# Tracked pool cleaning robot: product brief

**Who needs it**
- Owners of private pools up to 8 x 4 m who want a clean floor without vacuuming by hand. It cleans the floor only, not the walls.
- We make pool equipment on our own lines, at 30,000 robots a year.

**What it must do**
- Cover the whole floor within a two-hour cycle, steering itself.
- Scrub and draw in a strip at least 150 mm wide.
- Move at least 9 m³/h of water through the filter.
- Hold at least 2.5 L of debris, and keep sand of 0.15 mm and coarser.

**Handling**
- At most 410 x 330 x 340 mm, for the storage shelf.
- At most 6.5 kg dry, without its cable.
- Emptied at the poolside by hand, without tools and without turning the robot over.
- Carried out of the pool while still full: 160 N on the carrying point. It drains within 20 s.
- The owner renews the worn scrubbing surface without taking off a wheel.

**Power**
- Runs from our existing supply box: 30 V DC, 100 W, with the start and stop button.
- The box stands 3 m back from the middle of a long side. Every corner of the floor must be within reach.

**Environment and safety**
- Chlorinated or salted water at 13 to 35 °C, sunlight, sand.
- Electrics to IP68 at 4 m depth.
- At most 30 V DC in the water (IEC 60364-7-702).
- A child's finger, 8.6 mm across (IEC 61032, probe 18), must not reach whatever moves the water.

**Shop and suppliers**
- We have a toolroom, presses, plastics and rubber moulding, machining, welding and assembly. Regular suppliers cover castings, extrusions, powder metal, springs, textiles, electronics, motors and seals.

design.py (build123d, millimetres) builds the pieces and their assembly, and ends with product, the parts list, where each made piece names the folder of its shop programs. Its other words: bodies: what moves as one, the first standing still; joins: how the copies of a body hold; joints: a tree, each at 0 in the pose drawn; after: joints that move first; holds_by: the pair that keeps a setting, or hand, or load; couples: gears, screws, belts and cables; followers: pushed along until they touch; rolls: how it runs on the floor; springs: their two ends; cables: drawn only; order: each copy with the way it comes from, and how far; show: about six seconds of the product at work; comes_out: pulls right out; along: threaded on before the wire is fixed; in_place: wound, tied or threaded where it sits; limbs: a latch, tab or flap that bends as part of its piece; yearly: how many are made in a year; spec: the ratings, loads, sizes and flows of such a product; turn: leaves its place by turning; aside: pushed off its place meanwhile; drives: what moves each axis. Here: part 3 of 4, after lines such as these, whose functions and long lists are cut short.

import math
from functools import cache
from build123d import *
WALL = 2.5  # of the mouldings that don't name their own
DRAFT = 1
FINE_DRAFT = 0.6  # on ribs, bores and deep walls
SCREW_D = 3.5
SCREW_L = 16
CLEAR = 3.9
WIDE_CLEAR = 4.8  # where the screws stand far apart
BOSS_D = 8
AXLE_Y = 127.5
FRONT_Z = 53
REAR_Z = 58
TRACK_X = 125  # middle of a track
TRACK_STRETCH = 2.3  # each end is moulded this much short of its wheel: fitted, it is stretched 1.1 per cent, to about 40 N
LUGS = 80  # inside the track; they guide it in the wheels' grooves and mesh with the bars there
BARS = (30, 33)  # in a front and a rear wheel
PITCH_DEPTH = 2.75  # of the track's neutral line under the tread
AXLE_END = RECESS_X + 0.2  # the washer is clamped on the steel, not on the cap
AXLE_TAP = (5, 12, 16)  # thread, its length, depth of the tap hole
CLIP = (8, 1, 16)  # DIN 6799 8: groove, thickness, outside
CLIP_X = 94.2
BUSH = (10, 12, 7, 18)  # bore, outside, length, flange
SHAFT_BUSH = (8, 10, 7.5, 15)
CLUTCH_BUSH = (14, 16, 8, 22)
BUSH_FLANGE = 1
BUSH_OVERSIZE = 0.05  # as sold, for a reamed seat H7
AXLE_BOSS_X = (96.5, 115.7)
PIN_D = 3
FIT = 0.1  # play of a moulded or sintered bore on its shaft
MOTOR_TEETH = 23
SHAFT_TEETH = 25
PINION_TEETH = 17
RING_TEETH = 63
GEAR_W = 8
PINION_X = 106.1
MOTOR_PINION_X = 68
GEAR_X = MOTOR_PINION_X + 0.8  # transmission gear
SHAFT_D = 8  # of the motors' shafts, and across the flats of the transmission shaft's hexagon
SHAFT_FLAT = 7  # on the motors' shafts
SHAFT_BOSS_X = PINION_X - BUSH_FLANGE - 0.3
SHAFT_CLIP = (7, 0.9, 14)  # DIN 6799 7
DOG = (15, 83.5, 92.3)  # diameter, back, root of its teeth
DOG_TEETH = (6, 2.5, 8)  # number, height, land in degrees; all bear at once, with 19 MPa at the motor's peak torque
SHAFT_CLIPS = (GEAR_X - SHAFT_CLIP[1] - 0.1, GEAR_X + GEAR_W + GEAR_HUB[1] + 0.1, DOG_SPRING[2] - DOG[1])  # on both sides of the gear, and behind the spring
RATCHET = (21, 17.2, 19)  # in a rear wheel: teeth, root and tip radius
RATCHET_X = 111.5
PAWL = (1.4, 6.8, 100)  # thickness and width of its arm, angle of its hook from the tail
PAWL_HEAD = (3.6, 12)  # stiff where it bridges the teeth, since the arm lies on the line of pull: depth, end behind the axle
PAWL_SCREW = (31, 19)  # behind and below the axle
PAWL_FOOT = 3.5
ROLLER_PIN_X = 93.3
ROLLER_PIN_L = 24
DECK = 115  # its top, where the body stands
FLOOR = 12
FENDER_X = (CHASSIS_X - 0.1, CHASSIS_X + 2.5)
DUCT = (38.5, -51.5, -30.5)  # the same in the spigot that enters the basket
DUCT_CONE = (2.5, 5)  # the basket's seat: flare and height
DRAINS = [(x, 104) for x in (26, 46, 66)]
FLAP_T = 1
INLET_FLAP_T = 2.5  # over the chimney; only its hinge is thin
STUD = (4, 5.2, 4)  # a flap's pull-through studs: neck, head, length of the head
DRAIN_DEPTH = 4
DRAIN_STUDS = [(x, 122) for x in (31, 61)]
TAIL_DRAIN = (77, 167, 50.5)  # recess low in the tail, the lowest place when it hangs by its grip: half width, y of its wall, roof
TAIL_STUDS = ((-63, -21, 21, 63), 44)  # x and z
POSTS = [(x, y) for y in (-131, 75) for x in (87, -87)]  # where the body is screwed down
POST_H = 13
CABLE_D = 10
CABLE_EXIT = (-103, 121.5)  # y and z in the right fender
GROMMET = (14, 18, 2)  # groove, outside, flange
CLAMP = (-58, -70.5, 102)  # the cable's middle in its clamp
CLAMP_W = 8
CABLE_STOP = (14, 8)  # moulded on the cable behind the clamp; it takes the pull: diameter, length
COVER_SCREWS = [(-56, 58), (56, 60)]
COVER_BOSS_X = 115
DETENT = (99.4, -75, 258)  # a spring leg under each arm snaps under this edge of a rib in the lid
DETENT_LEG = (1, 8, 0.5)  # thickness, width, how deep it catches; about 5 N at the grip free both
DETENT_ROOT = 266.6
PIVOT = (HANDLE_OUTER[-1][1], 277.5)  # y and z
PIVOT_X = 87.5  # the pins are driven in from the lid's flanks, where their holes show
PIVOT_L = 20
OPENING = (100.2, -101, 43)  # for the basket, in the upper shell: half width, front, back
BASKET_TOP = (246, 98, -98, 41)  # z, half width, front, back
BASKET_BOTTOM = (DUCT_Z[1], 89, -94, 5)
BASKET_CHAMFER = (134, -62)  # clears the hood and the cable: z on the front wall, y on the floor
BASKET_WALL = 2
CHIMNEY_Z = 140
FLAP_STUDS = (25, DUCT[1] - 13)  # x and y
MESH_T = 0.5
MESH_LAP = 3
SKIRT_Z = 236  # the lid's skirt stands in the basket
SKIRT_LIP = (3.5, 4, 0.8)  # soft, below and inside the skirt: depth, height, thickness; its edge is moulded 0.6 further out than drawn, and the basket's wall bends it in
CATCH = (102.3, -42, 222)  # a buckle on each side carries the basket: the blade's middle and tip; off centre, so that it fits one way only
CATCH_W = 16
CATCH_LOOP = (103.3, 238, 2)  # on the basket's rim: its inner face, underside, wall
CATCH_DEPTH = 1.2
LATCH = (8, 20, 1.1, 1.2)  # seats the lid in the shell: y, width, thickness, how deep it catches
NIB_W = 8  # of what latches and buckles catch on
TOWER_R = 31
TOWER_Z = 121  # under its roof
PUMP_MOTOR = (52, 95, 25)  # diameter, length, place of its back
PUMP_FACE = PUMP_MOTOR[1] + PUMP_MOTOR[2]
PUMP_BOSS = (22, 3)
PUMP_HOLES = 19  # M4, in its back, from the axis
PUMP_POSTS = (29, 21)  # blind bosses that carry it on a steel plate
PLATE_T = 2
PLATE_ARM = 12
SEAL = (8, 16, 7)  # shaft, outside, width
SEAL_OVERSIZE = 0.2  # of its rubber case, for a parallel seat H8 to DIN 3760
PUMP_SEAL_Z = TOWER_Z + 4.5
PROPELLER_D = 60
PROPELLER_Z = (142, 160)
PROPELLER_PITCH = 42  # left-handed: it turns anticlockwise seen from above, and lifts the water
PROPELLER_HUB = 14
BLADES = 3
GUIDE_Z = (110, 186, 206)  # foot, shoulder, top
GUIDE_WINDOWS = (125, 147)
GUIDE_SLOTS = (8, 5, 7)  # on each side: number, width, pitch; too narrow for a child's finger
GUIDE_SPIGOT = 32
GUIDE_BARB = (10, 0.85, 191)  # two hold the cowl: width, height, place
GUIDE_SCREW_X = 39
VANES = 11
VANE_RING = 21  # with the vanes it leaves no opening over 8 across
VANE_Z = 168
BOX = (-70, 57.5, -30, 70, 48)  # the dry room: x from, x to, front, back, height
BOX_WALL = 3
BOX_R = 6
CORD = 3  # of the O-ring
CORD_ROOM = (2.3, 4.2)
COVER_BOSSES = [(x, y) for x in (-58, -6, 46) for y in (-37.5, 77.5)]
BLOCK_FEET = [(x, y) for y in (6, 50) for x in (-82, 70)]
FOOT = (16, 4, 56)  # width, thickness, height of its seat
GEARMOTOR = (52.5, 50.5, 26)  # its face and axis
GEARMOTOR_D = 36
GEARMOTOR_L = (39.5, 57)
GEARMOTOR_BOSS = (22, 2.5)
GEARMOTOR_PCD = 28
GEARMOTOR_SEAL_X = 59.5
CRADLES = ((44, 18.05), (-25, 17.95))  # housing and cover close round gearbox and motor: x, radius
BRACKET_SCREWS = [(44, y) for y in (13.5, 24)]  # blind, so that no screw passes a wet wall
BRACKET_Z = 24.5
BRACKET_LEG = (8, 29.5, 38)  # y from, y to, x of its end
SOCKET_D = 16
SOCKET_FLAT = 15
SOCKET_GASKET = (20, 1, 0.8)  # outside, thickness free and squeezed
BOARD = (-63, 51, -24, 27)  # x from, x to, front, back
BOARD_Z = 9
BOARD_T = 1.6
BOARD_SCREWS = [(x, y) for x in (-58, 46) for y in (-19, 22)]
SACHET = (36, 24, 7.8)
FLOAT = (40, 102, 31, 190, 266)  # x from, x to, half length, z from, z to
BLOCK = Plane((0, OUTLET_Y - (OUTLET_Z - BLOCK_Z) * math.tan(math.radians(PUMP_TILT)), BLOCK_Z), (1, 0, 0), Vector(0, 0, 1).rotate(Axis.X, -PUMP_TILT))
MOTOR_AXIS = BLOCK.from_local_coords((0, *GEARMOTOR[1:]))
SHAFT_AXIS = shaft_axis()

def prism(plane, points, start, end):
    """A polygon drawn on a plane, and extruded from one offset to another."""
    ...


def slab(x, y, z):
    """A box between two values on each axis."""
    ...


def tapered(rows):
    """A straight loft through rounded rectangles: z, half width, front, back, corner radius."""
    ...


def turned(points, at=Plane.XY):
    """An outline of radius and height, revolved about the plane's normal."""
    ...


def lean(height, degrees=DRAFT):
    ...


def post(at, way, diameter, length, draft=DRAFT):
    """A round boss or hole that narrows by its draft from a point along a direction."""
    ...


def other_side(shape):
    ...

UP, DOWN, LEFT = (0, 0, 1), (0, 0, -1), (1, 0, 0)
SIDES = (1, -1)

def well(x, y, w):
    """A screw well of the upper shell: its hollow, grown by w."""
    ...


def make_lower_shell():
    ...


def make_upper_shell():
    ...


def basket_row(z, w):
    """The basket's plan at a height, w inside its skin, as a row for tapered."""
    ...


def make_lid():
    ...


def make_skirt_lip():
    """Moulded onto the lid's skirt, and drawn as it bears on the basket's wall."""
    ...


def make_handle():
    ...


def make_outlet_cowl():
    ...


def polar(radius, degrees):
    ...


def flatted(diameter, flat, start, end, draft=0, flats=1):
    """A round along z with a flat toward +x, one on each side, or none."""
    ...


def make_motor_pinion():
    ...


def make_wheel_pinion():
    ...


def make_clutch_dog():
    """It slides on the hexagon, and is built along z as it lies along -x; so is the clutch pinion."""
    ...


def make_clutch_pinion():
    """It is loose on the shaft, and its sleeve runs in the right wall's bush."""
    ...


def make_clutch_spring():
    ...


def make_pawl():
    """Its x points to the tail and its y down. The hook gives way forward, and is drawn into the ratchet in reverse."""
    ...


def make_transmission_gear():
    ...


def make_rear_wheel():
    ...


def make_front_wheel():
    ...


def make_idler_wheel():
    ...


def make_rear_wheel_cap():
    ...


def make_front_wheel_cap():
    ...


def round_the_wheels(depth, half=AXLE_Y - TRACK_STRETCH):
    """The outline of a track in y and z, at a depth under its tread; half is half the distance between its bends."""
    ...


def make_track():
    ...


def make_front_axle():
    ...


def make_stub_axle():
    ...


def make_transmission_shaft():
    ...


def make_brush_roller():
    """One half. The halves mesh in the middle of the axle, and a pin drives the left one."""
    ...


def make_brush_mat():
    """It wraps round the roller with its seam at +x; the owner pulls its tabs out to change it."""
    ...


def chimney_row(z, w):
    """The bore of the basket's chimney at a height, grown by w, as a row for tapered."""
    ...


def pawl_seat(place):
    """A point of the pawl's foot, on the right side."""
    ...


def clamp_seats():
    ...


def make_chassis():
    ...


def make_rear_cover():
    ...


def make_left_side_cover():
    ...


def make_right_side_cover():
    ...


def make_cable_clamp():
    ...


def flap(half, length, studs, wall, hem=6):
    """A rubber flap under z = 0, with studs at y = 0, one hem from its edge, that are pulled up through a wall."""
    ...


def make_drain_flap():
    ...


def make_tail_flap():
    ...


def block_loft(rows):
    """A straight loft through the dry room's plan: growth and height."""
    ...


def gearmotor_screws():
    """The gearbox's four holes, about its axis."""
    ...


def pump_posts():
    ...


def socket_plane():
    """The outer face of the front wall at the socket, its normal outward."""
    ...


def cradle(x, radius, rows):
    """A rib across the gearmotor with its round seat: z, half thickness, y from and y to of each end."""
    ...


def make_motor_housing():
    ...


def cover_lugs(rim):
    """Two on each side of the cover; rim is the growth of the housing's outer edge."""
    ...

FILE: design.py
def make_motor_cover():
    gap, depth = CORD_ROOM
    grow = lean(BOX[4], FINE_DRAFT)
    with BuildPart() as cover:
        add(block_loft([(grow + gap + WALL - lean(BOX_WALL), -BOX_WALL), (grow + gap + WALL, 0)]))
        add(cover_lugs(grow + gap + WALL))
        with BuildSketch(Plane.XY.offset(-BOX_WALL)):
            with Locations(*COVER_BOSSES):
                Circle(BOSS_D / 2 + 0.3)
        extrude(amount=BOX_WALL)
        add(block_loft([(grow, 0), (grow, depth), (grow - 0.3, depth + 0.3), (grow - 0.4, depth + 2), (grow - 0.9, depth + 2.6)]) - block_loft([(grow - 2.4, 0), (grow - 2.2, depth + 2.6)]))  # spigot for the O-ring
        add([cradle(x, radius, [(0, 1.15, GEARMOTOR[1] - 12.4, GEARMOTOR[1] + 12.4), (12, 0.9, GEARMOTOR[1] - 12, GEARMOTOR[1] + 12)]) for x, radius in CRADLES])
        add([post((x, y, 0), UP, 6.4, BOARD_Z) for x, y in BOARD_SCREWS])
        x, y = GEARMOTOR[0] - 50, GEARMOTOR[1]  # pocket for the desiccant, under the gearmotor
        add(Pos(x, y, 0) * (tapered([(0, SACHET[0] / 2 + 2, -SACHET[1] / 2 - 2, SACHET[1] / 2 + 2, 3), (5, SACHET[0] / 2 + 1.8, -SACHET[1] / 2 - 1.8, SACHET[1] / 2 + 1.8, 3)]) - tapered([(0, SACHET[0] / 2 + 0.2, -SACHET[1] / 2 - 0.2, SACHET[1] / 2 + 0.2, 1.5), (5, SACHET[0] / 2 + 0.4, -SACHET[1] / 2 - 0.4, SACHET[1] / 2 + 0.4, 1.5)])))
        with BuildSketch(Plane.XY.offset(-BOX_WALL)):  # ribs against the water's pressure
            with Locations(*[(x, (BOX[2] + BOX[3]) / 2) for x in (-44, -20, 16, 36)]):
                Rectangle(2, BOX[3] - BOX[2] - 6)
        extrude(amount=-5, taper=DRAFT)
        holes = [post((x, y, -4), UP, CLEAR, 5, 0) for x, y in COVER_BOSSES] + [post((x, y, BOARD_Z), DOWN, 2.3, BOARD_Z, 0) for x, y in BOARD_SCREWS]
        add(holes, mode=Mode.SUBTRACT)
    return cover.part


BRACKET_BEND = BRACKET_Z - GEARMOTOR[2] - 2 * PLATE_T  # where it starts, from the gearmotor's axis; its inner radius is one thickness


def bracket_face():
    """The bracket's flat part about the gearmotor's axis, with x toward the tail."""
    r, (start, end), relief = GEARMOTOR_D / 2 - 0.1, (v - GEARMOTOR[1] for v in BRACKET_LEG[:2]), BRACKET_BEND - 1.5
    with BuildSketch() as face:
        Circle(r)
        Polygon((start, -r), (0, -r), (0, relief), (end, relief), (end, BRACKET_BEND), (start, BRACKET_BEND), align=None)
        fillet([v for v in face.vertices() if abs(v.Y - relief) < 0.01 or v.X < end and v.Y < relief], 1.2)
        Circle((GEARMOTOR_BOSS[0] + FIT) / 2, mode=Mode.SUBTRACT)
        with PolarLocations(GEARMOTOR_PCD / 2 - 2, 4):
            SlotCenterToCenter(4, 3.4, mode=Mode.SUBTRACT)
    return face.sketch


def bracket_leg():
    """The leg from the end of its bend, which lies on y = 0."""
    (start, end), root = (v - GEARMOTOR[1] for v in BRACKET_LEG[:2]), GEARMOTOR[0] - PLATE_T
    with BuildSketch() as leg:
        Polygon((start, 0), (end, 0), (end, root - BRACKET_LEG[2]), (start, root - BRACKET_LEG[2]), align=None)
        fillet(leg.vertices().group_by(Axis.Y)[-1], 3)
        with Locations(*[(y - GEARMOTOR[1], root - x) for x, y in BRACKET_SCREWS]):
            Circle(WIDE_CLEAR / 2, mode=Mode.SUBTRACT)
    return leg.sketch


def make_gearmotor_bracket():
    face, leg = bracket_face(), Plane((0, BRACKET_BEND + PLATE_T, -PLATE_T), LEFT, (0, 1, 0)) * bracket_leg()
    with BuildPart() as bracket:
        extrude(face, amount=PLATE_T)
        edge = next(side for side in bracket.faces().filter_by(Axis.Y) if abs(side.center().Y - BRACKET_BEND) < 0.01)
        revolve(edge, Axis((0, BRACKET_BEND, -PLATE_T), (-1, 0, 0)), 90)
        extrude(leg, amount=PLATE_T, dir=(0, 1, 0))
    return bracket.part


def make_pump_plate():
    x, y = PUMP_POSTS
    with BuildPart() as plate:
        with BuildSketch() as outline:
            with Locations((0, y), (0, -y)):
                Rectangle(2 * x + PLATE_ARM, PLATE_ARM)
            Rectangle(PLATE_ARM, 2 * y)
            fillet(outline.vertices(), 3)
            with Locations(*pump_posts()):
                Circle(WIDE_CLEAR / 2, mode=Mode.SUBTRACT)
            with Locations((0, PUMP_HOLES), (0, -PUMP_HOLES)):
                Circle(4.5 / 2, mode=Mode.SUBTRACT)
        extrude(amount=PLATE_T)
    return plate.part


def make_control_board():
    x0, x1, front, back = BOARD
    with BuildPart() as board:
        with BuildSketch():
            with Locations(((x0 + x1) / 2, (front + back) / 2)):
                Rectangle(x1 - x0, back - front)
            with Locations(*BOARD_SCREWS):
                Circle(1.6, mode=Mode.SUBTRACT)
        extrude(amount=BOARD_T)
    return board.part


BLADE_Z = sum(PROPELLER_Z) / 2 + 2
BLADE_STATIONS = [(5, 6, 2.6), (13, 9, 2.2), (22, 13, 1.8), (31, 16, 1.4)]  # radius, half chord, thickness


def blade_chord(radius, half):
    """From the middle of a blade's section to its leading edge, as y and z."""
    return Vector(polar(half, -math.degrees(math.atan(PROPELLER_PITCH / (2 * math.pi * radius)))))


def make_propeller():
    low, high = PROPELLER_Z
    with BuildPart() as blade:
        for radius, half, thick in BLADE_STATIONS:
            edge = blade_chord(radius, half)
            up = Vector(0, thick / 2 * half / edge.X)
            with BuildSketch(Plane((radius, 0, BLADE_Z), (0, 1, 0), LEFT)):
                with BuildLine():
                    ThreePointArc(-edge + up * 0.6, up, edge + up * 0.6)
                    Line(edge + up * 0.6, edge - up * 0.6)
                    ThreePointArc(edge - up * 0.6, -up, -edge - up * 0.6)
                    Line(-edge - up * 0.6, -edge + up * 0.6)
                make_face()
        loft()
        add(post((0, 0, low - 5), UP, PROPELLER_D, 35, 0), mode=Mode.INTERSECT)
    with BuildPart() as propeller:
        add([post((0, 0, BLADE_Z), DOWN, PROPELLER_HUB, BLADE_Z - low), post((0, 0, BLADE_Z), UP, PROPELLER_HUB, high - BLADE_Z)])
        with PolarLocations(0, BLADES):
            add(blade.part)
        add([flatted(SHAFT_D + FIT, SHAFT_FLAT + FIT, high - WALL, low, -FINE_DRAFT), post((0, 0, low), UP, 4.3, 30, 0)], mode=Mode.SUBTRACT)
    return propeller.part


def guide_windows(side):
    """The inlets under the propeller on one side."""
    (low, high), (count, width, pitch) = GUIDE_WINDOWS, GUIDE_SLOTS
    with BuildPart() as windows:
        with BuildSketch(Plane.YZ.offset(side * 8)):
            with Locations((0, (low + high) / 2)):
                with GridLocations(pitch, 1, count, 1):
                    RectangleRounded(width, high - low, 2)
        extrude(amount=side * 30, taper=-FINE_DRAFT)
    return windows.solids()


def make_flow_guide():
    foot, shoulder, top = GUIDE_Z
    seat, bore = TOWER_Z + BOX_WALL, TOWER_R + 0.35
    with BuildPart() as guide:
        for side in (1, -1):  # ears
            with BuildSketch(Plane.XY.offset(foot)):
                with Locations((side * GUIDE_SCREW_X, 0)):
                    RectangleRounded(12, 10, 2)
                    Circle(CLEAR / 2, mode=Mode.SUBTRACT)
            extrude(amount=3)
        add(turned([(bore + lean(seat - foot, FINE_DRAFT), foot), (TOWER_R + 3.4, foot), (TOWER_R + 2.2, shoulder - 4), (GUIDE_SPIGOT + 1, shoulder), (GUIDE_SPIGOT, shoulder), (GUIDE_SPIGOT - lean(top - 1 - shoulder), top - 1), (GUIDE_SPIGOT - 0.8, top), (bore - 1.4, top), (bore - 1.8, VANE_Z), (bore - 0.5, PROPELLER_Z[1]), (bore, seat)]))
        add(turned([(7.5, VANE_Z), (6.5, shoulder - 2), (3, shoulder + 3), (0, shoulder + 3), (0, shoulder + 1), (2, shoulder + 1), (4.5, shoulder - 3), (5.5, VANE_Z)]))
        with BuildSketch(Plane.XY.offset(VANE_Z)):  # vanes that take the swirl out
            with PolarLocations((6 + bore) / 2 + 0.4, VANES):
                Rectangle(bore - 6 + 0.8, 2)
        extrude(amount=shoulder - 3 - VANE_Z, taper=DRAFT)
        add(turned([(VANE_RING - 1, VANE_Z), (VANE_RING + 1, VANE_Z), (VANE_RING + 0.75, shoulder - 3), (VANE_RING - 0.75, shoulder - 3)]))
        width, height, z = GUIDE_BARB  # ramped both ways: the cowl pulls off by hand
        r = GUIDE_SPIGOT - 0.5
        add(turned([(r, z - height - 0.5), (GUIDE_SPIGOT + height, z), (GUIDE_SPIGOT + height, z + 0.6), (r, z + 4.2)]) & slab((-40, 40), (-width / 2, width / 2), (shoulder, top)))
        add(guide_windows(1) + guide_windows(-1), mode=Mode.SUBTRACT)
    return guide.part


def basket_body(w):
    z, y = BASKET_CHAMFER
    low, front = BASKET_BOTTOM[0], BASKET_BOTTOM[2]
    with BuildPart() as body:
        add(tapered([basket_row(low + w, w), basket_row(BASKET_TOP[0] + w, w)]))
        add(prism(Plane.YZ, [(front - 8, z + 6 + 1.25 * w), (y + 8, low - 6 + 1.25 * w), (front - 8, low - 6)], -110, 110), mode=Mode.SUBTRACT)
    return body.part


def basket_walls():
    """Each wall's inner face as a plane with its normal outward, and the outline of its window there."""
    row = lambda z: basket_row(z, BASKET_WALL)
    top, frame = SKIRT_Z - SKIRT_LIP[0] - MESH_LAP - 0.5, 9  # the lip bears above the mesh
    corners = {
        "left": [(row(z)[1], row(z)[k] + way * frame, z) for z, k, way in ((BASKET_CHAMFER[0] - 2, 2, 1), (BASKET_CHAMFER[0] - 2, 3, -1), (top, 3, -1), (top, 2, 1))],
        "rear": [(way * (row(z)[1] - frame), row(z)[3], z) for z, way in ((BASKET_BOTTOM[0] + 12, 1), (BASKET_BOTTOM[0] + 12, -1), (top, -1), (top, 1))],
        "front": [(way * (row(z)[1] - frame), row(z)[2], z) for z, way in ((BASKET_CHAMFER[0] + 9, -1), (BASKET_CHAMFER[0] + 9, 1), (top, 1), (top, -1))],
    }
    walls = {}
    for name, points in corners.items():
        a, b, c, _ = points = [Vector(p) for p in points]
        at = Plane(a, (b - a).normalized(), (b - a).cross(c - a).normalized())
        walls[name] = at, [tuple(at.to_local_coords(p))[:2] for p in points]
    return walls


def mesh_panel(name):
    # Polyester mesh of 100 microns as a plain sheet
    with BuildPart() as panel:
        with BuildSketch():
            Polygon(*basket_walls()[name][1], align=None)
            offset(amount=MESH_LAP)
        extrude(amount=MESH_T)
    return panel.part


def make_side_mesh():
    return mesh_panel("left")


def make_rear_mesh():
    return mesh_panel("rear")


def make_front_mesh():
    return mesh_panel("front")


def mesh_places():
    walls = {name: at for name, (at, _) in basket_walls().items()}
    left = walls["left"]
    flip = lambda v: Vector(-v.X, v.Y, v.Z)
    right = Plane(flip(left.origin + left.z_dir * MESH_T), flip(left.x_dir), -flip(left.z_dir))
    return {**{name: at.location for name, at in walls.items()}, "right": right.location}


def chimney(w, low, high):
    """Where the basket stands over the duct: its bore with the flare at its foot, grown by w."""
    seat, (flare, height) = BASKET_BOTTOM[0], DUCT_CONE
    return tapered([chimney_row(low, w + flare * (1 - (low - seat) / height)), chimney_row(seat + height, w), chimney_row(high, w)])


def buckle_loop():
    """The loop on the basket's left rim, its slot for the lid's blade, and the nib in the slot."""
    (x, y, _), (face, low, wall), top = CATCH, CATCH_LOOP, BASKET_TOP[0]
    root, half, tip = BASKET_TOP[1] - 1.2, CATCH_W / 2 + 0.5, face - 0.2 - CATCH_DEPTH
    loop = prism(Plane.XY, [(root, y - half - wall - 0.15), (face + wall, y - half - wall), (face + wall, y + half + wall), (root, y + half + wall + 0.15)], low, top)
    start = BASKET_TOP[1] + 0.3
    slot = Pos((start + face) / 2, 0, 0) * tapered([(z, (face - start) / 2 + more, y - half - more, y + half + more, 0.4) for z, more in ((low, 0), (top, lean(top - low)))])
    nib = prism(Plane.XZ, [(tip, low), (face + 0.5, low), (face + 0.5, low + 6), (tip, low + 1)], -y - NIB_W / 2, -y + NIB_W / 2)
    return loop, slot, nib


def make_basket():
    low = BASKET_BOTTOM[0]
    places, cuts = mesh_places(), []
    for name, (at, outline) in basket_walls().items():
        with BuildPart() as window:
            with BuildSketch(at.offset(-0.5)):
                Polygon(*outline, align=None)
                with Locations(((outline[0][0] + outline[1][0]) / 2, 0)):
                    Rectangle(5, 300, mode=Mode.SUBTRACT)
            extrude(amount=4, dir=Vector(at.z_dir.X, at.z_dir.Y).normalized())
        cuts += [window.part, places[name] * mesh_panel(name)]
        if name == "left":
            cuts += [other_side(cut) for cut in cuts[-2:]]
    loop, slot, nib = buckle_loop()
    with BuildPart() as basket:
        add(basket_body(0))
        add(basket_body(BASKET_WALL), mode=Mode.SUBTRACT)
        add(chimney(BASKET_WALL, low + 1, CHIMNEY_Z))
        for side in (1, -1):  # hollow posts for the inlet flap's studs
            x, y = side * FLAP_STUDS[0], FLAP_STUDS[1]
            add(post((x, y, CHIMNEY_Z), DOWN, STUD[1] + 4.4, CHIMNEY_Z - low, -FINE_DRAFT) & basket_body(1))
            cuts += [post((x, y, CHIMNEY_Z - BASKET_WALL), DOWN, STUD[1] + 1, 30, -FINE_DRAFT), post((x, y, CHIMNEY_Z), DOWN, STUD[0], 3, 0)]
        add([chimney(0, low - 1, CHIMNEY_Z + 1), *cuts], mode=Mode.SUBTRACT)
        add([loop - slot + nib, other_side(loop - slot + nib)])
    return basket.part


def make_inlet_flap():
    half, length, hinge = DUCT[0] + 7.5, 49, 7
    with BuildPart() as inlet:
        add(flap(half, length, (FLAP_STUDS[0], -FLAP_STUDS[0]), BASKET_WALL))
        with BuildSketch(Plane.XY.offset(-FLAP_T)):
            with Locations((0, (length - 6 + hinge) / 2)):
                RectangleRounded(2 * half, length - 6 - hinge, 4)
        extrude(amount=FLAP_T - INLET_FLAP_T)
    return inlet.part


def make_float():
    """Built round the well that it grips."""
    x0, x1, half, low, high = FLOAT
    x, y = POSTS[2]
    with BuildPart() as block:
        with BuildSketch(Plane.XY.offset(low)):
            with Locations(((x0 + x1) / 2 - x, 0)):
                RectangleRounded(x1 - x0 - 2 * lean(high - low, 2), 2 * half - 2 * lean(high - low, 2), 10)
        extrude(amount=high - low, taper=-2)
        add(well(0, 0, WALL - 0.3), mode=Mode.SUBTRACT)
    return block.part


# Bought parts, to their sizes
def pan_head(d, length, head, height, point):
    with BuildPart() as screw:
        add(turned([(0, -length), (d / 2 - point / 2, -length), (d / 2, point - length), (d / 2, 0), (head / 2, 0), (head / 2, 0.55 * height), (0.33 * head, height), (0, height)]))
        with BuildSketch(Plane.XY.offset(height)):
            Rectangle(0.55 * head, 0.2 * d)
            Rectangle(0.2 * d, 0.55 * head)
        extrude(amount=-0.55 * height, mode=Mode.SUBTRACT)
    return screw.part

def ring(bore, outside, thickness):
    return turned([(bore / 2, 0), (outside / 2, 0), (outside / 2, thickness), (bore / 2, thickness)])


def dowel(d, length):
    return turned([(0, 0), (0.4 * d, 0), (d / 2, 0.1 * d), (d / 2, length - 0.1 * d), (0.4 * d, length), (0, length)])


def flanged_bush(bore, outside, length, flange):
    """Its flange stands on z = 0."""
    end, r = BUSH_FLANGE - length, (outside + BUSH_OVERSIZE) / 2
    return turned([(bore / 2 + 0.02, end), (r - 0.3, end), (r, end + 0.8), (r, 0), (flange / 2, 0), (flange / 2, BUSH_FLANGE), (bore / 2 + 0.02, BUSH_FLANGE)])


def make_grommet():
    """The panel lies between z = 0 and the fender's thickness."""
    (groove, outside, flange), panel = GROMMET, FENDER_X[1] - FENDER_X[0]
    with BuildPart() as grommet:
        for z in (-flange, panel):
            with Locations((0, 0, z)):
                add(ring(CABLE_D, outside, flange))
        fillet(grommet.edges().group_by(Axis.Z)[0] + grommet.edges().group_by(Axis.Z)[-1], 0.8)
        add(ring(CABLE_D, groove, panel))
    return grommet.part


def e_clip(groove, thickness, outside):
    jaw = [(0, 0.42 * groove), (0.38 * groove, 0.42 * groove), (1.13 * groove, 0.69 * groove)]
    with BuildPart() as clip:
        add(ring(groove, outside, thickness))
        add(prism(Plane.XY, [*((x, -y) for x, y in jaw), *reversed(jaw)], -1, 2), mode=Mode.SUBTRACT)
    return clip.part


def make_spring_pin():
    # As it sits in its hole, and without its slit
    return dowel(PIN_D + 0.04, ROLLER_PIN_L) - post((0, 0, 0), UP, PIN_D - 1.2, ROLLER_PIN_L, 0)


def make_shaft_seal():
    """Its open side, with the spring, faces the water at +z."""
    r, out, w = SEAL[0] / 2, (SEAL[1] + SEAL_OVERSIZE) / 2, SEAL[2]
    return turned([(out - 0.3, 0), (out, 0.6), (out, w), (out - 1, w), (out - 1, 2), (r + 1.6, 2), (r + 1.9, w - 1), (r + 1.2, w - 0.4), (r, 0.72 * w), (r + 0.8, 2), (r + 0.9, 0)])


def make_o_ring():
    x0, x1, front, back, height = BOX
    g = lean(height, FINE_DRAFT) + CORD_ROOM[0] / 2
    with BuildPart() as cord:
        with BuildSketch(mode=Mode.PRIVATE) as plan:
            with Locations(((x0 + x1) / 2, (front + back) / 2)):
                RectangleRounded(x1 - x0 + 2 * g, back - front + 2 * g, BOX_R + g)
        path = plan.sketch.wire()
        with BuildSketch(Plane(path @ 0, z_dir=path % 0)):
            Circle(CORD / 2)
        sweep(path=path)
    return cord.part


def make_gearbox():
    r, length = GEARMOTOR_D / 2, GEARMOTOR_L[0]
    boss, height = GEARMOTOR_BOSS
    with BuildPart() as box:
        add(turned([(0, -length), (r, -length), (r, -0.4), (r - 0.4, 0), (boss / 2, 0), (boss / 2, height), (SHAFT_D / 2 + 0.05, height), (SHAFT_D / 2 + 0.05, -8), (0, -8)]))
        add([post((*at, 0), DOWN, 3, 7, 0) for at in gearmotor_screws()], mode=Mode.SUBTRACT)
    return box.part


def make_gearmotor_can():
    r, start, end = GEARMOTOR_D / 2 - 0.1, -GEARMOTOR_L[0], -sum(GEARMOTOR_L)
    with BuildPart() as can:
        add(turned([(0, start), (r, start), (r, end + 1), (r - 1, end), (6, end), (6, end - 2), (0, end - 2)]))
        add([slab((x - 0.25, x + 0.25), (-1.6, 1.6), (end - 6, end + 1)) for x in (12, -12)])  # terminals
    return can.part


def make_gearmotor_shaft():
    end = MOTOR_PINION_X + GEAR_W + 0.3 - GEARMOTOR[0]
    with BuildPart() as shaft:
        add(turned([(0, -7.8), (SHAFT_D / 2, -7.8), (SHAFT_D / 2, end - 0.6), (SHAFT_D / 2 - 0.6, end), (0, end)]))
        add(slab((SHAFT_FLAT - SHAFT_D / 2, 5), (-5, 5), (MOTOR_PINION_X - GEARMOTOR[0], end + 1)), mode=Mode.SUBTRACT)
    return shaft.part


def make_pump_motor():
    r, back, top = PUMP_MOTOR[0] / 2, PUMP_MOTOR[2], PUMP_FACE + PUMP_BOSS[1]
    with BuildPart() as motor:
        add(turned([(0, back), (r - 1, back), (r, back + 1), (r, PUMP_FACE - 1), (r - 1, PUMP_FACE), (PUMP_BOSS[0] / 2, PUMP_FACE), (PUMP_BOSS[0] / 2, top), (SHAFT_D / 2 + 0.05, top), (SHAFT_D / 2 + 0.05, back + 6), (0, back + 6)]))
        add([post((0, side * PUMP_HOLES, back), UP, 4, 8, 0) for side in SIDES], mode=Mode.SUBTRACT)
        add([slab((19, 19.5), (y - 2, y + 2), (back - 5, back + 1)) for y in (6, -6)])  # terminals
    return motor.part


def make_pump_rotor():
    # Only its shaft, without the armature
    r, end = SHAFT_D / 2, PROPELLER_Z[1] - WALL
    with BuildPart() as rotor:
        add(turned([(0, PUMP_MOTOR[2] + 6.2), (r, PUMP_MOTOR[2] + 6.2), (r, end - 0.6), (r - 0.6, end), (2, end), (2, end - 10), (0, end - 10)]))
        add(slab((SHAFT_FLAT - r, 5), (-5, 5), (PROPELLER_Z[0] - 0.3, end + 1)), mode=Mode.SUBTRACT)
    return rotor.part


def make_socket():
    """Its flange bears on the gasket at z = 0, and the solder cups point to -z."""
    r = SOCKET_D / 2
    with BuildPart() as socket:
        add(turned([(0, -10), (r, -10), (r, 0), (10, 0), (10, 2.5), (7.5, 2.5), (7.5, 10), (5.5, 10), (5.5, 3), (0, 3)]))
        add([post((x, 0, -10), DOWN, 2, 4, 0) for x in (3, -3)])
        add(slab((4.5, 6), (-0.8, 0.8), (3, 10)))  # key
        add(slab((SOCKET_FLAT - r, r + 1), (-r, r), (-11, 0)), mode=Mode.SUBTRACT)
    return socket.part


def make_socket_nut():
    with BuildPart() as nut:
        with BuildSketch():
            RegularPolygon(9.5, 6, major_radius=False)
            Circle(SOCKET_D / 2, mode=Mode.SUBTRACT)
        extrude(amount=3)
    return nut.part


def make_cable_plug():
    with BuildPart() as plug:
        add(turned([(0, 3.2), (5.4, 3.2), (5.4, 10.1), (7.5, 10.1), (7.5, 3.5), (9.5, 3.5), (9.5, 16), (7.5, 17), (6.5, 30), (0, 30)]))
        add(slab((4.4, 6), (-0.9, 0.9), (3, 10.1)), mode=Mode.SUBTRACT)
    return plug.part


def make_desiccant():
    with BuildPart() as sachet:
        with BuildSketch():
            RectangleRounded(*SACHET[:2], 3)
        extrude(amount=SACHET[2])
        fillet(sachet.edges().group_by(Axis.Z)[-1], 2)
    return sachet.part


def across(x, y, z, degrees=0, side=1):
    """A place on an axis along x: the piece's z points outward, and its x is turned up from +y."""
    return Plane((side * x, y, z), (0, *polar(1, degrees)), (side, 0, 0)).location


def facing(at, way):
    return Plane(at, z_dir=way).location


def bearing(start, end):
    return math.degrees(math.atan2(end.Z - start.Z, end.Y - start.Y))


def in_block(x, y, z):
    return list(BLOCK.from_local_coords((x, y, z)))


def block_way(x, y, z):
    return list(BLOCK.from_local_coords((x, y, z)) - BLOCK.origin)


def copies(name, *numbers):
    return [f"{name}-{n}" for n in numbers]


def gap_turn(height, run, way):
    """The angle of the gap between two lugs in the middle of a wheel's wrap; run is the length from the first lug to under the wheel."""
    r, pitch = height - PITCH_DEPTH, round_the_wheels(PITCH_DEPTH).wire().length / LUGS
    arc = ((run + r * math.pi / 2) // pitch + 0.5) * pitch - run
    return way * math.degrees(arc / r) - 90


FRONT, REAR, SHAFT = (-AXLE_Y, FRONT_Z), (AXLE_Y, REAR_Z), (SHAFT_AXIS.Y, SHAFT_AXIS.Z)
# The angles at which the gears stand in mesh
SHAFT_TURN = 90
BRUSH_TURN = gap_turn(FRONT_Z, 0, -1) + 180 - 360 / BARS[0]
TO_MOTOR, TO_SHAFT = bearing(SHAFT_AXIS, MOTOR_AXIS), bearing(Vector(0, *REAR), SHAFT_AXIS)
MOTOR_TURN = TO_MOTOR + 180 + (180 - (SHAFT_TURN - TO_MOTOR) * SHAFT_TEETH) / MOTOR_TEETH
GAP_TURN = gap_turn(REAR_Z, 2 * (AXLE_Y - TRACK_STRETCH), 1)
RING_TURNS = [TO_SHAFT + ((SHAFT_TURN - TO_SHAFT) * PINION_TEETH + 360 * k) / RING_TEETH for k in range(RING_TEETH)]
WHEEL_TURN = min(RING_TURNS, key=lambda turn: abs(((GAP_TURN - turn) * BARS[1] + 180) % 360 - 180))
MOTOR = (MOTOR_AXIS.Y, MOTOR_AXIS.Z)
AT_FLANGE = BLOCK.location * socket_plane().offset(SOCKET_GASKET[2]).location
PLUGS = {"supply": (-52.5, 2, 5.5), "traction": (-32.5, -4, 3), "pump": (36, 2, 3.96)}  # on the board: x, y, pitch; three series, so that no lead fits another's socket

if __name__ == "__main__":
    block, at_socket, mesh = BLOCK.location, BLOCK.location * socket_plane().location, mesh_places()
    gearmotor = block * across(*GEARMOTOR)
    track, side_mesh, foam = make_track(), make_side_mesh(), make_float()
    rear_wheel, rear_cap, front_cap = make_rear_wheel(), make_rear_wheel_cap(), make_front_wheel_cap()
    stub, roller, drain_flap = make_stub_axle(), make_brush_roller(), make_drain_flap()
    screw, board_screw = pan_head(SCREW_D, SCREW_L, 6.6, 2.9, 2.8), pan_head(2.9, 9.5, 5.5, 2.4, 2.3)
    wheel_screw, m3_screw, m4_screw = pan_head(AXLE_TAP[0], 10, 9.5, 3.7, 0.6), pan_head(3, 6, 5.6, 2.4, 0.4), pan_head(4, 8, 8, 3.1, 0.5)
    axle_bush, seal, clip, shaft_clip = flanged_bush(*BUSH), make_shaft_seal(), e_clip(*CLIP), e_clip(*SHAFT_CLIP)
    washer, small_washer, pivot_pin = ring(5.3, 15, 1), ring(4.3, 9, 0.8), dowel(PIN_D, PIVOT_L)
    corners = [(side, axle, turn) for axle, turn in ((FRONT, BRUSH_TURN), (REAR, WHEEL_TURN)) for side in SIDES]
    assembly = Compound(children=[
        Location() * make_chassis(),  # Chassis-1
        Location() * make_rear_cover(),  # Rear cover-1
        Location() * make_lower_shell(),  # Lower shell-1
        Location() * make_upper_shell(),  # Upper shell-1
        Location() * make_lid(),  # Lid-1
        Location() * make_skirt_lip(),  # Skirt lip-1
        Location() * make_handle(),  # Handle-1
        *[facing((side * PIVOT_X, *PIVOT), (side, 0, 0)) * pivot_pin for side in SIDES],  # Handle pin
        Location() * make_outlet_cowl(),  # Outlet cowl-1
        *[Location((x, y, 0), (0, 0, 0 if x > 0 else 180)) * foam for x, y in POSTS[2:]],  # Float
        *[Location((x, y, DECK + POST_H + 2 * WALL)) * small_washer for x, y in POSTS],  # Shell washer
        *[Location((x, y, DECK + POST_H + 2 * WALL + 0.8)) * screw for x, y in POSTS],  # Shell screw
        Location() * make_left_side_cover(),  # Left side cover-1
        Location() * make_right_side_cover(),  # Right side cover-1
        *[across(COVER_BOSS_X + WALL, y, z, 0, side) * screw for side in SIDES for y, z in COVER_SCREWS],  # Side cover screw
        *[Location((side * TRACK_X, 0, 0)) * track for side in SIDES],  # Track
        across(0, *FRONT, BRUSH_TURN) * make_front_wheel(),  # Front wheel-1
        across(0, *FRONT, BRUSH_TURN, -1) * make_idler_wheel(),  # Idler wheel-1
        *[across(0, *FRONT, BRUSH_TURN, side) * front_cap for side in SIDES],  # Front wheel cap
        *[across(0, *REAR, WHEEL_TURN, side) * rear_wheel for side in SIDES],  # Rear wheel
        *[across(0, *REAR, WHEEL_TURN, side) * rear_cap for side in SIDES],  # Rear wheel cap
        *[across(AXLE_END, *axle, turn, side) * washer for side, axle, turn in corners],  # Wheel washer
        *[across(AXLE_END + 1, *axle, turn, side) * wheel_screw for side, axle, turn in corners],  # Wheel screw
        across(0, *FRONT, BRUSH_TURN) * make_front_axle(),  # Front axle-1
        *[across(0, *REAR, WHEEL_TURN, side) * stub for side in SIDES],  # Stub axle
        *[across(CLIP_X, *REAR, -90, side) * clip for side in SIDES],  # Axle clip
        *[across(AXLE_BOSS_X[1], *axle, 0, side) * axle_bush for side, axle, _ in corners],  # Axle bush
        *[across(-AXLE_BOSS_X[0], *axle, 0, -side) * axle_bush for side, axle, _ in corners],  # Axle bush
        *[across(0, *FRONT, BRUSH_TURN, side) * roller for side in SIDES],  # Brush roller
        across(0, *FRONT, BRUSH_TURN) * make_brush_mat(),  # Brush mat-1
        across(ROLLER_PIN_X, *FRONT, BRUSH_TURN) * facing((-ROLLER_PIN_L / 2, 0, 0), LEFT) * make_spring_pin(),  # Brush pin-1
        across(0, *SHAFT, SHAFT_TURN) * make_transmission_shaft(),  # Transmission shaft-1
        across(SHAFT_BOSS_X, *SHAFT) * flanged_bush(*SHAFT_BUSH),  # Shaft bush-1
        across(SHAFT_BOSS_X, *SHAFT, 0, -1) * flanged_bush(*CLUTCH_BUSH),  # Clutch bush-1
        across(GEAR_X, *SHAFT, SHAFT_TURN) * make_transmission_gear(),  # Transmission gear-1
        *[across(x, *SHAFT, -90) * shaft_clip for x in SHAFT_CLIPS],  # Shaft clip
        across(PINION_X, *SHAFT, SHAFT_TURN) * make_wheel_pinion(),  # Wheel pinion-1
        across(0, *SHAFT, SHAFT_TURN, -1) * make_clutch_pinion(),  # Clutch pinion-1
        across(0, *SHAFT, SHAFT_TURN, -1) * make_clutch_dog(),  # Clutch dog-1
        across(-SHAFT_CLIPS[2], *SHAFT, 0, -1) * make_clutch_spring(),  # Clutch spring-1
        across(0, *REAR, 0, -1) * make_pawl(),  # Pawl-1
        across(RATCHET_X + PAWL_FOOT, *pawl_seat(PAWL_SCREW)[1:], 0, -1) * screw,  # Pawl screw-1
        across(MOTOR_PINION_X, *MOTOR, MOTOR_TURN) * make_motor_pinion(),  # Motor pinion-1
        block * make_motor_housing(),  # Motor housing-1
        block * make_motor_cover(),  # Motor cover-1
        block * Location((0, 0, CORD_ROOM[1] / 2)) * make_o_ring(),  # Housing O-ring-1
        *[block * facing((x, y, -BOX_WALL), DOWN) * screw for x, y in COVER_BOSSES],  # Motor cover screw
        *[Location((x, y, FOOT[2] + FOOT[1])) * small_washer for x, y in BLOCK_FEET],  # Block washer
        *[Location((x, y, FOOT[2] + FOOT[1] + 0.8)) * screw for x, y in BLOCK_FEET],  # Block screw
        gearmotor * make_gearbox(),  # Traction gearbox-1
        gearmotor * make_gearmotor_can(),  # Traction motor-1
        across(GEARMOTOR[0], *MOTOR, MOTOR_TURN) * make_gearmotor_shaft(),  # Traction motor shaft-1
        gearmotor * make_gearmotor_bracket(),  # Gearmotor bracket-1
        *[gearmotor * Location((*at, PLATE_T)) * m3_screw for at in gearmotor_screws()],  # Gearmotor screw
        *[block * facing((x, y, BRACKET_Z - PLATE_T), DOWN) * screw for x, y in BRACKET_SCREWS],  # Bracket screw
        across(GEARMOTOR_SEAL_X, *MOTOR) * seal,  # Shaft seal-1
        *[block * Location((0, 0, PUMP_SEAL_Z + k * SEAL[2])) * seal for k in (0, 1)],  # Shaft seal
        block * make_pump_motor(),  # Pump motor-1
        block * make_pump_rotor(),  # Pump motor rotor-1
        block * Location((0, 0, PUMP_MOTOR[2] - PLATE_T)) * make_pump_plate(),  # Pump plate-1
        *[block * facing((0, side * PUMP_HOLES, PUMP_MOTOR[2] - PLATE_T), DOWN) * m4_screw for side in SIDES],  # Pump motor screw
        *[block * facing((x, y, PUMP_MOTOR[2] - PLATE_T), DOWN) * screw for x, y in pump_posts()],  # Pump plate screw
        block * make_propeller(),  # Propeller-1
        block * Location((0, 0, PROPELLER_Z[1])) * m4_screw,  # Propeller screw-1
        block * make_flow_guide(),  # Flow guide-1
        *[block * Location((side * GUIDE_SCREW_X, 0, GUIDE_Z[0] + 3)) * screw for side in SIDES],  # Flow guide screw
        block * Location((0, 0, BOARD_Z)) * make_control_board(),  # Control board-1
        *[block * Location((x, y, BOARD_Z + BOARD_T)) * board_screw for x, y in BOARD_SCREWS],  # Board screw
        block * Location((GEARMOTOR[0] - 50, GEARMOTOR[1], 0)) * make_desiccant(),  # Desiccant-1
        at_socket * Location((0, 0, (SOCKET_GASKET[2] - SOCKET_GASKET[1]) / 2)) * ring(SOCKET_D, *SOCKET_GASKET[:2]),  # Socket gasket-1
        AT_FLANGE * make_socket(),  # Supply socket-1
        at_socket * Location((0, 0, -BOX_WALL - 3)) * make_socket_nut(),  # Socket nut-1
        AT_FLANGE * make_cable_plug(),  # Cable plug-1
        across(FENDER_X[0], *CABLE_EXIT, 0, -1) * make_grommet(),  # Cable grommet-1
        Location(CLAMP) * make_cable_clamp(),  # Cable clamp-1
        facing(Vector(CLAMP) + (0, CLAMP_W / 2, 0), (0, 1, 0)) * ring(CABLE_D, *CABLE_STOP),  # Cable stop-1
        *[Location((x, y, z + 3)) * screw for x, y, z in clamp_seats()],  # Clamp screw
        *[Location((side * DRAINS[1][0], DRAIN_STUDS[0][1], FLOOR + DRAIN_DEPTH), (0, 0, 180)) * drain_flap for side in SIDES],  # Drain flap
        Plane((0, TAIL_DRAIN[1], TAIL_STUDS[1]), (-1, 0, 0), (0, -1, 0)).location * make_tail_flap(),  # Tail flap-1
        Location() * make_basket(),  # Filter basket-1
        *[mesh[name] * side_mesh for name in ("left", "right")],  # Side mesh
        mesh["rear"] * make_rear_mesh(),  # Rear mesh-1
        mesh["front"] * make_front_mesh(),  # Front mesh-1
        Location((0, FLAP_STUDS[1], CHIMNEY_Z), (0, 180, 0)) * make_inlet_flap(),  # Inlet flap-1
    ])

BLUE, BLACK, GREY = "#1553a6 plastic", "#1b1c1e plastic", "#9a9da3 plastic"
GEARMOTOR_NAME = "planetary gear motor 36 mm, 24 V, 110 rpm, 1.5 N m, 1.4 A, 51:1, stainless shaft with a flat"
PUMP_MOTOR_NAME = "brushed DC motor 52 x 95 on ball bearings, 24 V, 2800 rpm, 0.16 N m, 2.5 A, stainless shaft, 2 x M4 in its back"
SOCKET_NAME = "panel socket M16 with a flat, 2 poles, keyed, IP68, 60 V, 10 A"
PUMP_UP, PUMP_DOWN = block_way(*UP), block_way(*DOWN)
X, Z = [1, 0, 0], [0, 0, 1]
HANDS = ("left", "right")


def made(name, material, finish, **more):
    return {name: {"folder": name.lower().replace(" ", "_"), "material": material, "finish": finish, **more}}


def stainless(name):
    return {"bought": name, "material": "stainless steel 316", "finish": "stainless steel"}


def tapped(d, pitch, start, end, male=False):
    return {"male": male, "d": d, "pitch": pitch, "from": list(start), "to": list(end)}


def put(names, way=Z, travel=40):
    return {"put": [names] if isinstance(names, str) else names, "from": list(way), "travel": travel}


def each_side(name):
    return [put(f"{name}-{n}", (side, 0, 0)) for n, side in enumerate(SIDES, 1)]


def spring_blades(name, copy, x, y, width, z, degrees):
    """A left and a right blade that hang from just over their boxes, and bend inward."""
    return [{"name": f"{hand} {name}", "of": copy, "box": [[min(side * v for v in x), y - width / 2 - 0.6, z[0]], [max(side * v for v in x), y + width / 2 + 0.6, z[1]]],
             "at": [side * sum(x) / 2, y, z[1] + 2], "axis": [0, side, 0], "range": [0, degrees]} for hand, side in zip(HANDS, SIDES)]


def lead(finish, *points):
    """A wire of 0.75 mm2 inside the motor block, through points with their headings."""
    return {"d": 1.8, "finish": finish, "through": [["frame", in_block(*at), block_way(*way)] for at, way in points]}


def wiring():
    top, leads = BOARD_Z + BOARD_T, []
    for side, finish in ((1, "red plastic"), (-1, "black plastic")):
        x, y, pitch = PLUGS["supply"]
        cup = socket_plane().from_local_coords((3 * side, 0, SOCKET_GASKET[2] - 14))
        loop = [((x - 10 + 2 * side, y + 9, 28), (0, 1, 0)), ((x - 7 + 2 * side, y + 18, 36.5), (0.4, 0, 1)), ((x - 2 + 2 * side, y + 9, 45), (0.4, -1, 0))]  # slack to open the cover
        leads.append(lead(finish, (tuple(cup), (0, 1, 0)), *loop, *(((x + side * pitch / 2, y, top + h), DOWN) for h in (25, 0))))
        x, y, pitch = PLUGS["traction"]
        tag = (GEARMOTOR[0] - sum(GEARMOTOR_L) - 6, GEARMOTOR[1] + 12 * side, GEARMOTOR[2])
        leads.append(lead(finish, *(((x - side * pitch / 2, y, top + h), UP) for h in (0, 12)), ((-48 - 3 * side, 21 + 5 * side, 34), (-1, 1, 0)), ((-59 - 3 * side, tag[1] - 9, tag[2] + 2), (0, 1, -0.4)), (tag, LEFT)))
        x, y, pitch = PLUGS["pump"]
        loop = [((x + 5 + 3 * side, y - 8 + side, 39), (0.5, -1, 0)), ((x + 9 + 4 * side, y - 15 + side, 30), DOWN), ((x - 5, y - 11 + 2 * side, 20.5 - side), (-1, 0.3, 0))]
        leads.append(lead(finish, *(((x + side * pitch / 2, y, top + h), UP) for h in (0, 20)), *loop, ((19.5, 6 * side, PUMP_MOTOR[2] - 4), (-1, 0.6 + 0.6 * side, 0))))
    return leads


wheel_parts = lambda side, k: [f"Rear wheel-{side}", f"Rear wheel cap-{side}", f"Stub axle-{side}", f"Axle clip-{side}", f"Wheel washer-{k}", f"Wheel screw-{k}"]
MESHES = [*copies("Side mesh", 1, 2), "Rear mesh-1", "Front mesh-1"]
axle_thread = lambda side: tapped(AXLE_TAP[0], 0.8, (0, 0, side * AXLE_END), (0, 0, side * (AXLE_END - AXLE_TAP[1])))

product = {
    "name": "Tracked pool cleaning robot",
    "yearly": 30000,
    "pieces": {
        **made("Chassis", "PP-GF30", BLACK),
        **made("Rear cover", "PP-GF30", BLACK),
        **made("Lower shell", "ASA", BLUE),
        **made("Upper shell", "ASA", BLUE),
        **made("Lid", "ASA", BLUE),
        **made("Skirt lip", "TPE", "black rubber"),
        **made("Handle", "ASA", BLUE),
        **made("Outlet cowl", "ASA", BLUE),
        **made("Float", "foam", "white foam"),
        **made("Left side cover", "ASA", GREY),
        **made("Right side cover", "ASA", GREY),
        **made("Track", "TPU", "black rubber"),
        **made("Front wheel", "acetal (POM)", "#2c2e30 plastic"),
        **made("Idler wheel", "acetal (POM)", "#2c2e30 plastic"),
        **made("Front wheel cap", "acetal (POM)", "#3c3e3f plastic"),
        **made("Rear wheel", "acetal (POM)", "#2c2e30 plastic"),
        **made("Rear wheel cap", "acetal (POM)", "#3c3e3f plastic"),
        **made("Front axle", "stainless steel 316", "stainless steel", threads=[axle_thread(side) for side in SIDES]),
        **made("Stub axle", "stainless steel 316", "stainless steel", threads=[axle_thread(1)]),
        **made("Transmission shaft", "stainless steel 316", "stainless steel"),
        **made("Brush roller", "PP-GF30", BLACK),
        **made("Brush mat", "TPE", "#a4a9b0 plastic"),
        **made("Transmission gear", "acetal (POM)", "white plastic"),
        **made("Wheel pinion", "acetal (POM)", "white plastic"),
        **made("Clutch pinion", "acetal (POM)", "white plastic"),
        **made("Clutch dog", "acetal (POM)", "white plastic"),
        **made("Clutch spring", "stainless steel 316", "stainless steel"),
        **made("Pawl", "acetal (POM)", "white plastic"),
        **made("Motor pinion", "sintered stainless steel", "stainless steel"),
        **made("Motor housing", "PP-GF30", BLACK),
        **made("Motor cover", "PP-GF30", BLACK),
        **made("Gearmotor bracket", "stainless steel 316", "stainless steel"),
        **made("Pump plate", "stainless steel 316", "stainless steel"),
        **made("Propeller", "PP-GF30", "#d9d2b6 plastic"),
        **made("Flow guide", "PP-GF30", BLACK),
        **made("Control board", "FR4", "green"),
        **made("Cable clamp", "PP-GF30", BLACK),
        **made("Drain flap", "rubber EPDM", "black rubber"),
        **made("Tail flap", "rubber EPDM", "black rubber"),
        **made("Inlet flap", "rubber EPDM", "black rubber"),
        **made("Filter basket", "PP", "#2c2e30 plastic"),
        **made("Side mesh", "fabric", "white fabric"),
        **made("Rear mesh", "fabric", "white fabric"),
        **made("Front mesh", "fabric", "white fabric"),
        **{name: stainless("TAPPING 3.5x16") for name in ("Shell screw", "Side cover screw", "Motor cover screw", "Flow guide screw", "Block screw", "Clamp screw", "Pawl screw", "Bracket screw", "Pump plate screw")},
        "Board screw": stainless("TAPPING 2.9x9.5"),
        "Wheel screw": stainless("ISO7045 M5x10"),  # this and the next three are bought with a locking patch
        "Gearmotor screw": stainless("ISO7045 M3x6"),
        "Pump motor screw": stainless("ISO7045 M4x8"),
        "Propeller screw": stainless("ISO7045 M4x8"),
        "Wheel washer": {**stainless("large washer ISO7093 M5, 15 x 1"), "grams": 1.2},
        **{name: stainless("ISO7089 M4") for name in ("Shell washer", "Block washer")},
        "Handle pin": {**stainless("grooved pin ISO 8740 3 x 20"), "grams": 1.1},  # drawn without its three grooves
        "Brush pin": {**stainless("spring pin ISO 8752 3 x 24"), "grams": 0.8},
        "Shaft clip": stainless("DIN6799 7"),
        "Axle clip": stainless("DIN6799 8"),
        "Axle bush": {"bought": "flanged plain bush 10 x 12 x 7, flange 18, acetal", "material": "acetal (POM)", "finish": "dark grey plastic", "grams": 0.55},
        "Shaft bush": {"bought": "flanged plain bush 8 x 10 x 7.5, flange 15, acetal", "material": "acetal (POM)", "finish": "dark grey plastic", "grams": 0.45},
        "Clutch bush": {"bought": "flanged plain bush 14 x 16 x 8, flange 22, polyethylene", "material": "HDPE", "finish": "white plastic", "grams": 0.55},
        "Shaft seal": {"bought": "rotary shaft seal 8 x 16 x 7, type A, FKM, stainless spring", "material": "rubber FKM", "finish": "black rubber", "grams": 2.5},
        "Housing O-ring": {"bought": "O-ring 138 x 3, EPDM", "material": "rubber EPDM", "finish": "black rubber", "grams": 3.7},
        "Traction gearbox": {"bought": GEARMOTOR_NAME, "material": "steel and zinc", "finish": "steel", "grams": 182, "threads": [tapped(3, 0.5, (*at, 0), (*at, -7)) for at in gearmotor_screws()]},
        "Traction motor": {"bought": GEARMOTOR_NAME, "material": "zinc steel", "finish": "grey zinc steel", "grams": 215},
        "Traction motor shaft": {"bought": GEARMOTOR_NAME, "material": "stainless steel 316", "finish": "stainless steel", "grams": 11},
        "Pump motor": {"bought": PUMP_MOTOR_NAME, "material": "zinc steel", "finish": "grey zinc steel", "grams": 805, "threads": [tapped(4, 0.7, (0, side * PUMP_HOLES, PUMP_MOTOR[2]), (0, side * PUMP_HOLES, PUMP_MOTOR[2] + 8)) for side in SIDES]},
        "Pump motor rotor": {"bought": PUMP_MOTOR_NAME, "material": "stainless steel 316", "finish": "stainless steel", "grams": 46, "threads": [tapped(4, 0.7, (0, 0, PROPELLER_Z[1] - WALL), (0, 0, PROPELLER_Z[1] - WALL - 10))]},
        "Supply socket": {"bought": SOCKET_NAME, "material": "PBT-GF30", "finish": "black plastic", "grams": 8, "threads": [tapped(SOCKET_D, 1, (0, 0, 0), (0, 0, -10), True), tapped(15, 1, (0, 0, 10), (0, 0, 2.5), True)]},
        "Socket gasket": {"bought": "flat gasket 16 x 20 x 1, EPDM", "material": "rubber EPDM", "finish": "black rubber", "grams": 0.15},
        "Socket nut": {"bought": "panel nut M16 x 1", "material": "PBT-GF30", "finish": "black plastic", "grams": 0.6, "threads": [tapped(SOCKET_D, 1, (0, 0, 0), (0, 0, 3))]},
        "Cable plug": {"bought": "plug with screw collar, 2 poles, keyed, IP68, 10 A, moulded on 14 m of floating cable 2 x 1.5 mm2", "material": "PBT-GF30", "finish": "black plastic", "grams": 12, "threads": [tapped(15, 1, (0, 0, 3.5), (0, 0, 10))]},  # the plug alone, in one with its collar
        "Cable stop": {"bought": "strain relief collar 14 x 8, moulded on the floating cable", "material": "PVC", "finish": "#8e9296 plastic", "grams": 0.8},
        "Cable grommet": {"bought": "slit rubber grommet for a 14 mm hole, 14 x 10, 2.5 mm panel", "material": "rubber EPDM", "finish": "black rubber", "grams": 1.1},
        "Desiccant": {"bought": "silica gel sachet 5 g", "material": "fabric", "finish": "white fabric", "grams": 5},
    },
    "bodies": {
        "frame": ["Chassis-1"],
        "motor shaft": ["Traction motor shaft-1", "Motor pinion-1"],
        "transmission": ["Transmission shaft-1", "Transmission gear-1", "Wheel pinion-1", "Clutch spring-1", *copies("Shaft clip", 1, 2, 3)],
        "clutch dog": ["Clutch dog-1"],
        "clutch pinion": ["Clutch pinion-1"],
        "left rear wheel": wheel_parts(1, 3),
        "right rear wheel": wheel_parts(2, 4),
        "brush": ["Front axle-1", "Front wheel-1", "Front wheel cap-1", "Brush mat-1", "Brush pin-1", *(f"{name}-{n}" for name in ("Wheel washer", "Wheel screw", "Brush roller") for n in (1, 2))],
        "idler": ["Idler wheel-1", "Front wheel cap-2"],
        "propeller": ["Pump motor rotor-1", "Propeller-1", "Propeller screw-1"],
        "basket": ["Filter basket-1", *MESHES, "Inlet flap-1"],
        "lid": ["Lid-1", "Skirt lip-1", *copies("Handle pin", 1, 2)],
        "handle": ["Handle-1"],
    },
    "joins": [
        *([bush, "Chassis-1", "press"] for bush in copies("Axle bush", *range(1, 9)) + ["Shaft bush-1", "Clutch bush-1"]),
        *([seal, "Motor housing-1", "press"] for seal in copies("Shaft seal", 1, 2, 3)),
        # The floats, like the O-ring below, are stretched on
        *([f"{a}-{n}", b, "press"] for n in (1, 2) for a, b in (("Handle pin", "Lid-1"), ("Float", "Upper shell-1"))),
        # The flaps' studs are rubber, and are pulled through their holes
        *([flap, "Chassis-1", "snap"] for flap in [*copies("Drain flap", 1, 2), "Tail flap-1"]),
        *([panel, "Filter basket-1", "overmould"] for panel in MESHES),
        ["Skirt lip-1", "Lid-1", "overmould"],
        *(["Brush mat-1", roller, "snap"] for roller in copies("Brush roller", 1, 2)),
        ["Brush pin-1", "Front axle-1", "press"],
        ["Inlet flap-1", "Filter basket-1", "snap"],
        ["Outlet cowl-1", "Flow guide-1", "snap"],
        ["Housing O-ring-1", "Motor cover-1", "press"],
    ],
    "joints": [
        {"name": "traction", "type": "hinge", "on": "frame", "moves": "motor shaft", "at": [GEARMOTOR[0], *MOTOR], "axis": X},
        {"name": "transmission", "type": "hinge", "on": "frame", "moves": "transmission", "at": [0, *SHAFT], "axis": X},
        {"name": "clutch dog", "type": "slide", "on": "transmission", "moves": "clutch dog", "at": [-DOG[1], *SHAFT], "axis": X, "range": [0, DOG_TEETH[1] + 0.3], "holds_by": "load"},
        {"name": "clutch pinion", "type": "hinge", "on": "frame", "moves": "clutch pinion", "at": [-SHAFT_BOSS_X, *SHAFT], "axis": X},
        {"name": "left rear wheel", "type": "hinge", "on": "frame", "moves": "left rear wheel", "at": [TRACK_X, *REAR], "axis": X},
        {"name": "right rear wheel", "type": "hinge", "on": "frame", "moves": "right rear wheel", "at": [-TRACK_X, *REAR], "axis": X},
        {"name": "brush", "type": "hinge", "on": "frame", "moves": "brush", "at": [0, *FRONT], "axis": X},
        {"name": "idler", "type": "hinge", "on": "frame", "moves": "idler", "at": [-TRACK_X, *FRONT], "axis": X},
        {"name": "propeller", "type": "hinge", "on": "frame", "moves": "propeller", "at": in_block(0, 0, PUMP_FACE), "axis": PUMP_UP},
        # The basket stands on the duct by its weight. Raising the handle frees its hooks, and a pull on it then cams the latches off their nibs.
        {"name": "basket", "type": "slide", "on": "frame", "moves": "basket", "at": [0, -28, BASKET_TOP[0]], "axis": Z, "range": [0, 190], "comes_out": True, "holds_by": "hand", "after": {"handle": 90}},
        {"name": "lid", "type": "slide", "on": "basket", "moves": "lid", "at": [0, -28, BASKET_TOP[0]], "axis": Z, "range": [0, 50], "comes_out": True, "holds_by": ["Lid-1", "Filter basket-1"],
         "after": {"handle": 90, "basket": 190, "left buckle": 4, "right buckle": 4}},
        {"name": "handle", "type": "hinge", "on": "lid", "moves": "handle", "at": [0, *PIVOT], "axis": [-1, 0, 0], "range": [0, 90], "holds_by": "hand"},
    ],
    "limbs": [
        *spring_blades("latch", "Lid-1", (OPENING[0] - 3.2, OPENING[0] + 1.8), LATCH[0], LATCH[1], (255, 277), 8),
        *spring_blades("buckle", "Lid-1", (CATCH[0] - 2.2, CATCH[0] + 2.2), CATCH[1], CATCH_W, (CATCH[2] - 1, 268), 5),
        *spring_blades("detent", "Handle-1", (DETENT[0] - 2, DETENT[0] + 1), DETENT[1], DETENT_LEG[1], (DETENT[2] - 4, DETENT_ROOT - 2), 5),
        {"name": "pawl", "of": "Pawl-1", "box": [[-12, RATCHET[1] - 1, RATCHET_X - 1], [PAWL_SCREW[0] - 6, RATCHET[2] + PAWL_HEAD[0] + 1, RATCHET_X + PAWL[1] + 1]],
         "at": list(pawl_seat((PAWL_SCREW[0] - 6, RATCHET[2] + 1))), "axis": X, "range": [0, 5]},
    ],
    "followers": [
        *({"joint": f"{hand} {name}", "between": [f"{hand} {name}", other], "toward": -1} for hand in HANDS for name, other in (("latch", "Upper shell-1"), ("buckle", "Filter basket-1"), ("detent", "Lid-1"))),
        {"joint": "pawl", "between": ["pawl", "Rear wheel-2"], "toward": -1},
    ],
    "springs": [{"copy": "Clutch spring-1", "from": ["transmission", [SHAFT_CLIPS[2], *SHAFT]], "to": ["clutch dog", [-DOG[1], *SHAFT]]}],
    "couples": [
        {"follows": "transmission", "drive": "traction", "ratio": -MOTOR_TEETH / SHAFT_TEETH, "between": ["Transmission gear-1", "Motor pinion-1"]},
        {"follows": "left rear wheel", "drive": "transmission", "ratio": PINION_TEETH / RING_TEETH, "between": ["Rear wheel-1", "Wheel pinion-1"]},
        # This is the forward run; in reverse the dog rides over its teeth and the right track stands
        {"follows": "clutch pinion", "drive": "transmission", "ratio": 1, "between": ["Clutch pinion-1", "Clutch dog-1"]},
        {"follows": "right rear wheel", "drive": "clutch pinion", "ratio": PINION_TEETH / RING_TEETH, "between": ["Rear wheel-2", "Clutch pinion-1"]},
        {"follows": "brush", "drive": "left rear wheel", "between": ["Front wheel-1", "Rear wheel-1"], "belt": "Track-1"},
        {"follows": "idler", "drive": "right rear wheel", "between": ["Idler wheel-1", "Rear wheel-2"], "belt": "Track-2"},
    ],
    "drives": [
        {"joint": "traction", "by": ["Traction gearbox-1", "Traction motor shaft-1"], "rated": 1.5, "peak": 2.5, "speed": 660},
        {"joint": "propeller", "by": ["Pump motor-1", "Pump motor rotor-1"], "rated": 0.16, "peak": 0.25, "speed": 16800},
    ],
    "rolls": {"along": [0, -1, 0], "wheels": [["left rear wheel", "Rear wheel-1"], ["right rear wheel", "Rear wheel-2"]], "driven_by": "left rear wheel"},
    # One rail: 30 V, 3.3 A from the control box at the pool's side, which has the start and stop button and cuts the rail.
    # It comes by the floating cable, plug and socket to J1; the board makes 3.3 V, 20 mA, for controller and tilt sensor.
    # Traction motor, 24 V, 1.4 A, limited to 2.2 A: H-bridge U3, J2, red and black lead. Pump motor, 24 V, 2.5 A, cut off at 4 A: switch Q1, J3, red and black lead.
    # Both run on pulses of 80 per cent and are watched by their shunts; a thermistor on the board stops both at 70 C in the dry room. There is no brake and no encoder.
    # Together they take at most 94 W: in a jam the controller shortens the pump's pulses.
    # The controller turns the robot by the length of each run in reverse.
    # The three keyed plugs are of three series: Molex Mini-Fit Jr (9 A) at J1, Molex Micro-Fit (5 A) at J2, JST VH (10 A) at J3.
    # Only the first 0.7 m of the floating cable is drawn, and the leads end without their plugs
    "cables": [
        {"d": CABLE_D, "finish": "#8e9296 rubber", "through": [["frame", list(at), list(way)] for at, way in (
            ((AT_FLANGE * Location((0, 0, 30))).position, block_way(0, -1, 0)),
            (Vector(CLAMP) + (0, CLAMP_W / 2 + CABLE_STOP[1], 0), (0, -1, 0)),
            (CLAMP, (0, -1, 0)),
            ((-FENDER_X[0], *CABLE_EXIT), (-1, 0, 0.4)),
            ((-132, -76, 155), (-0.3, 1, 0.3)),
            ((-135, 30, 169), (0, 1, 0.08)),
            ((-135, 160, 144), (0, 1, -0.55)),
            ((-135, 262, 69), (0, 1, -0.8)),
            ((-150, 400, CABLE_D / 2), (-0.3, 1, 0)),
        )]},
        *wiring(),
    ],
    "order": [
        {"group": "block cover", "steps": [
            {"put": ["Motor cover-1"]},
            put("Control board-1", PUMP_UP),
            put(copies("Board screw", 1, 2, 3, 4), PUMP_UP),
            put(["Desiccant-1", "Housing O-ring-1"], PUMP_UP),
        ]},
        {"group": "gearmotor", "steps": [
            {"put": ["Traction gearbox-1", "Traction motor-1", "Traction motor shaft-1"]},
            put("Gearmotor bracket-1", X),
            put(copies("Gearmotor screw", 1, 2, 3, 4), X),
        ]},
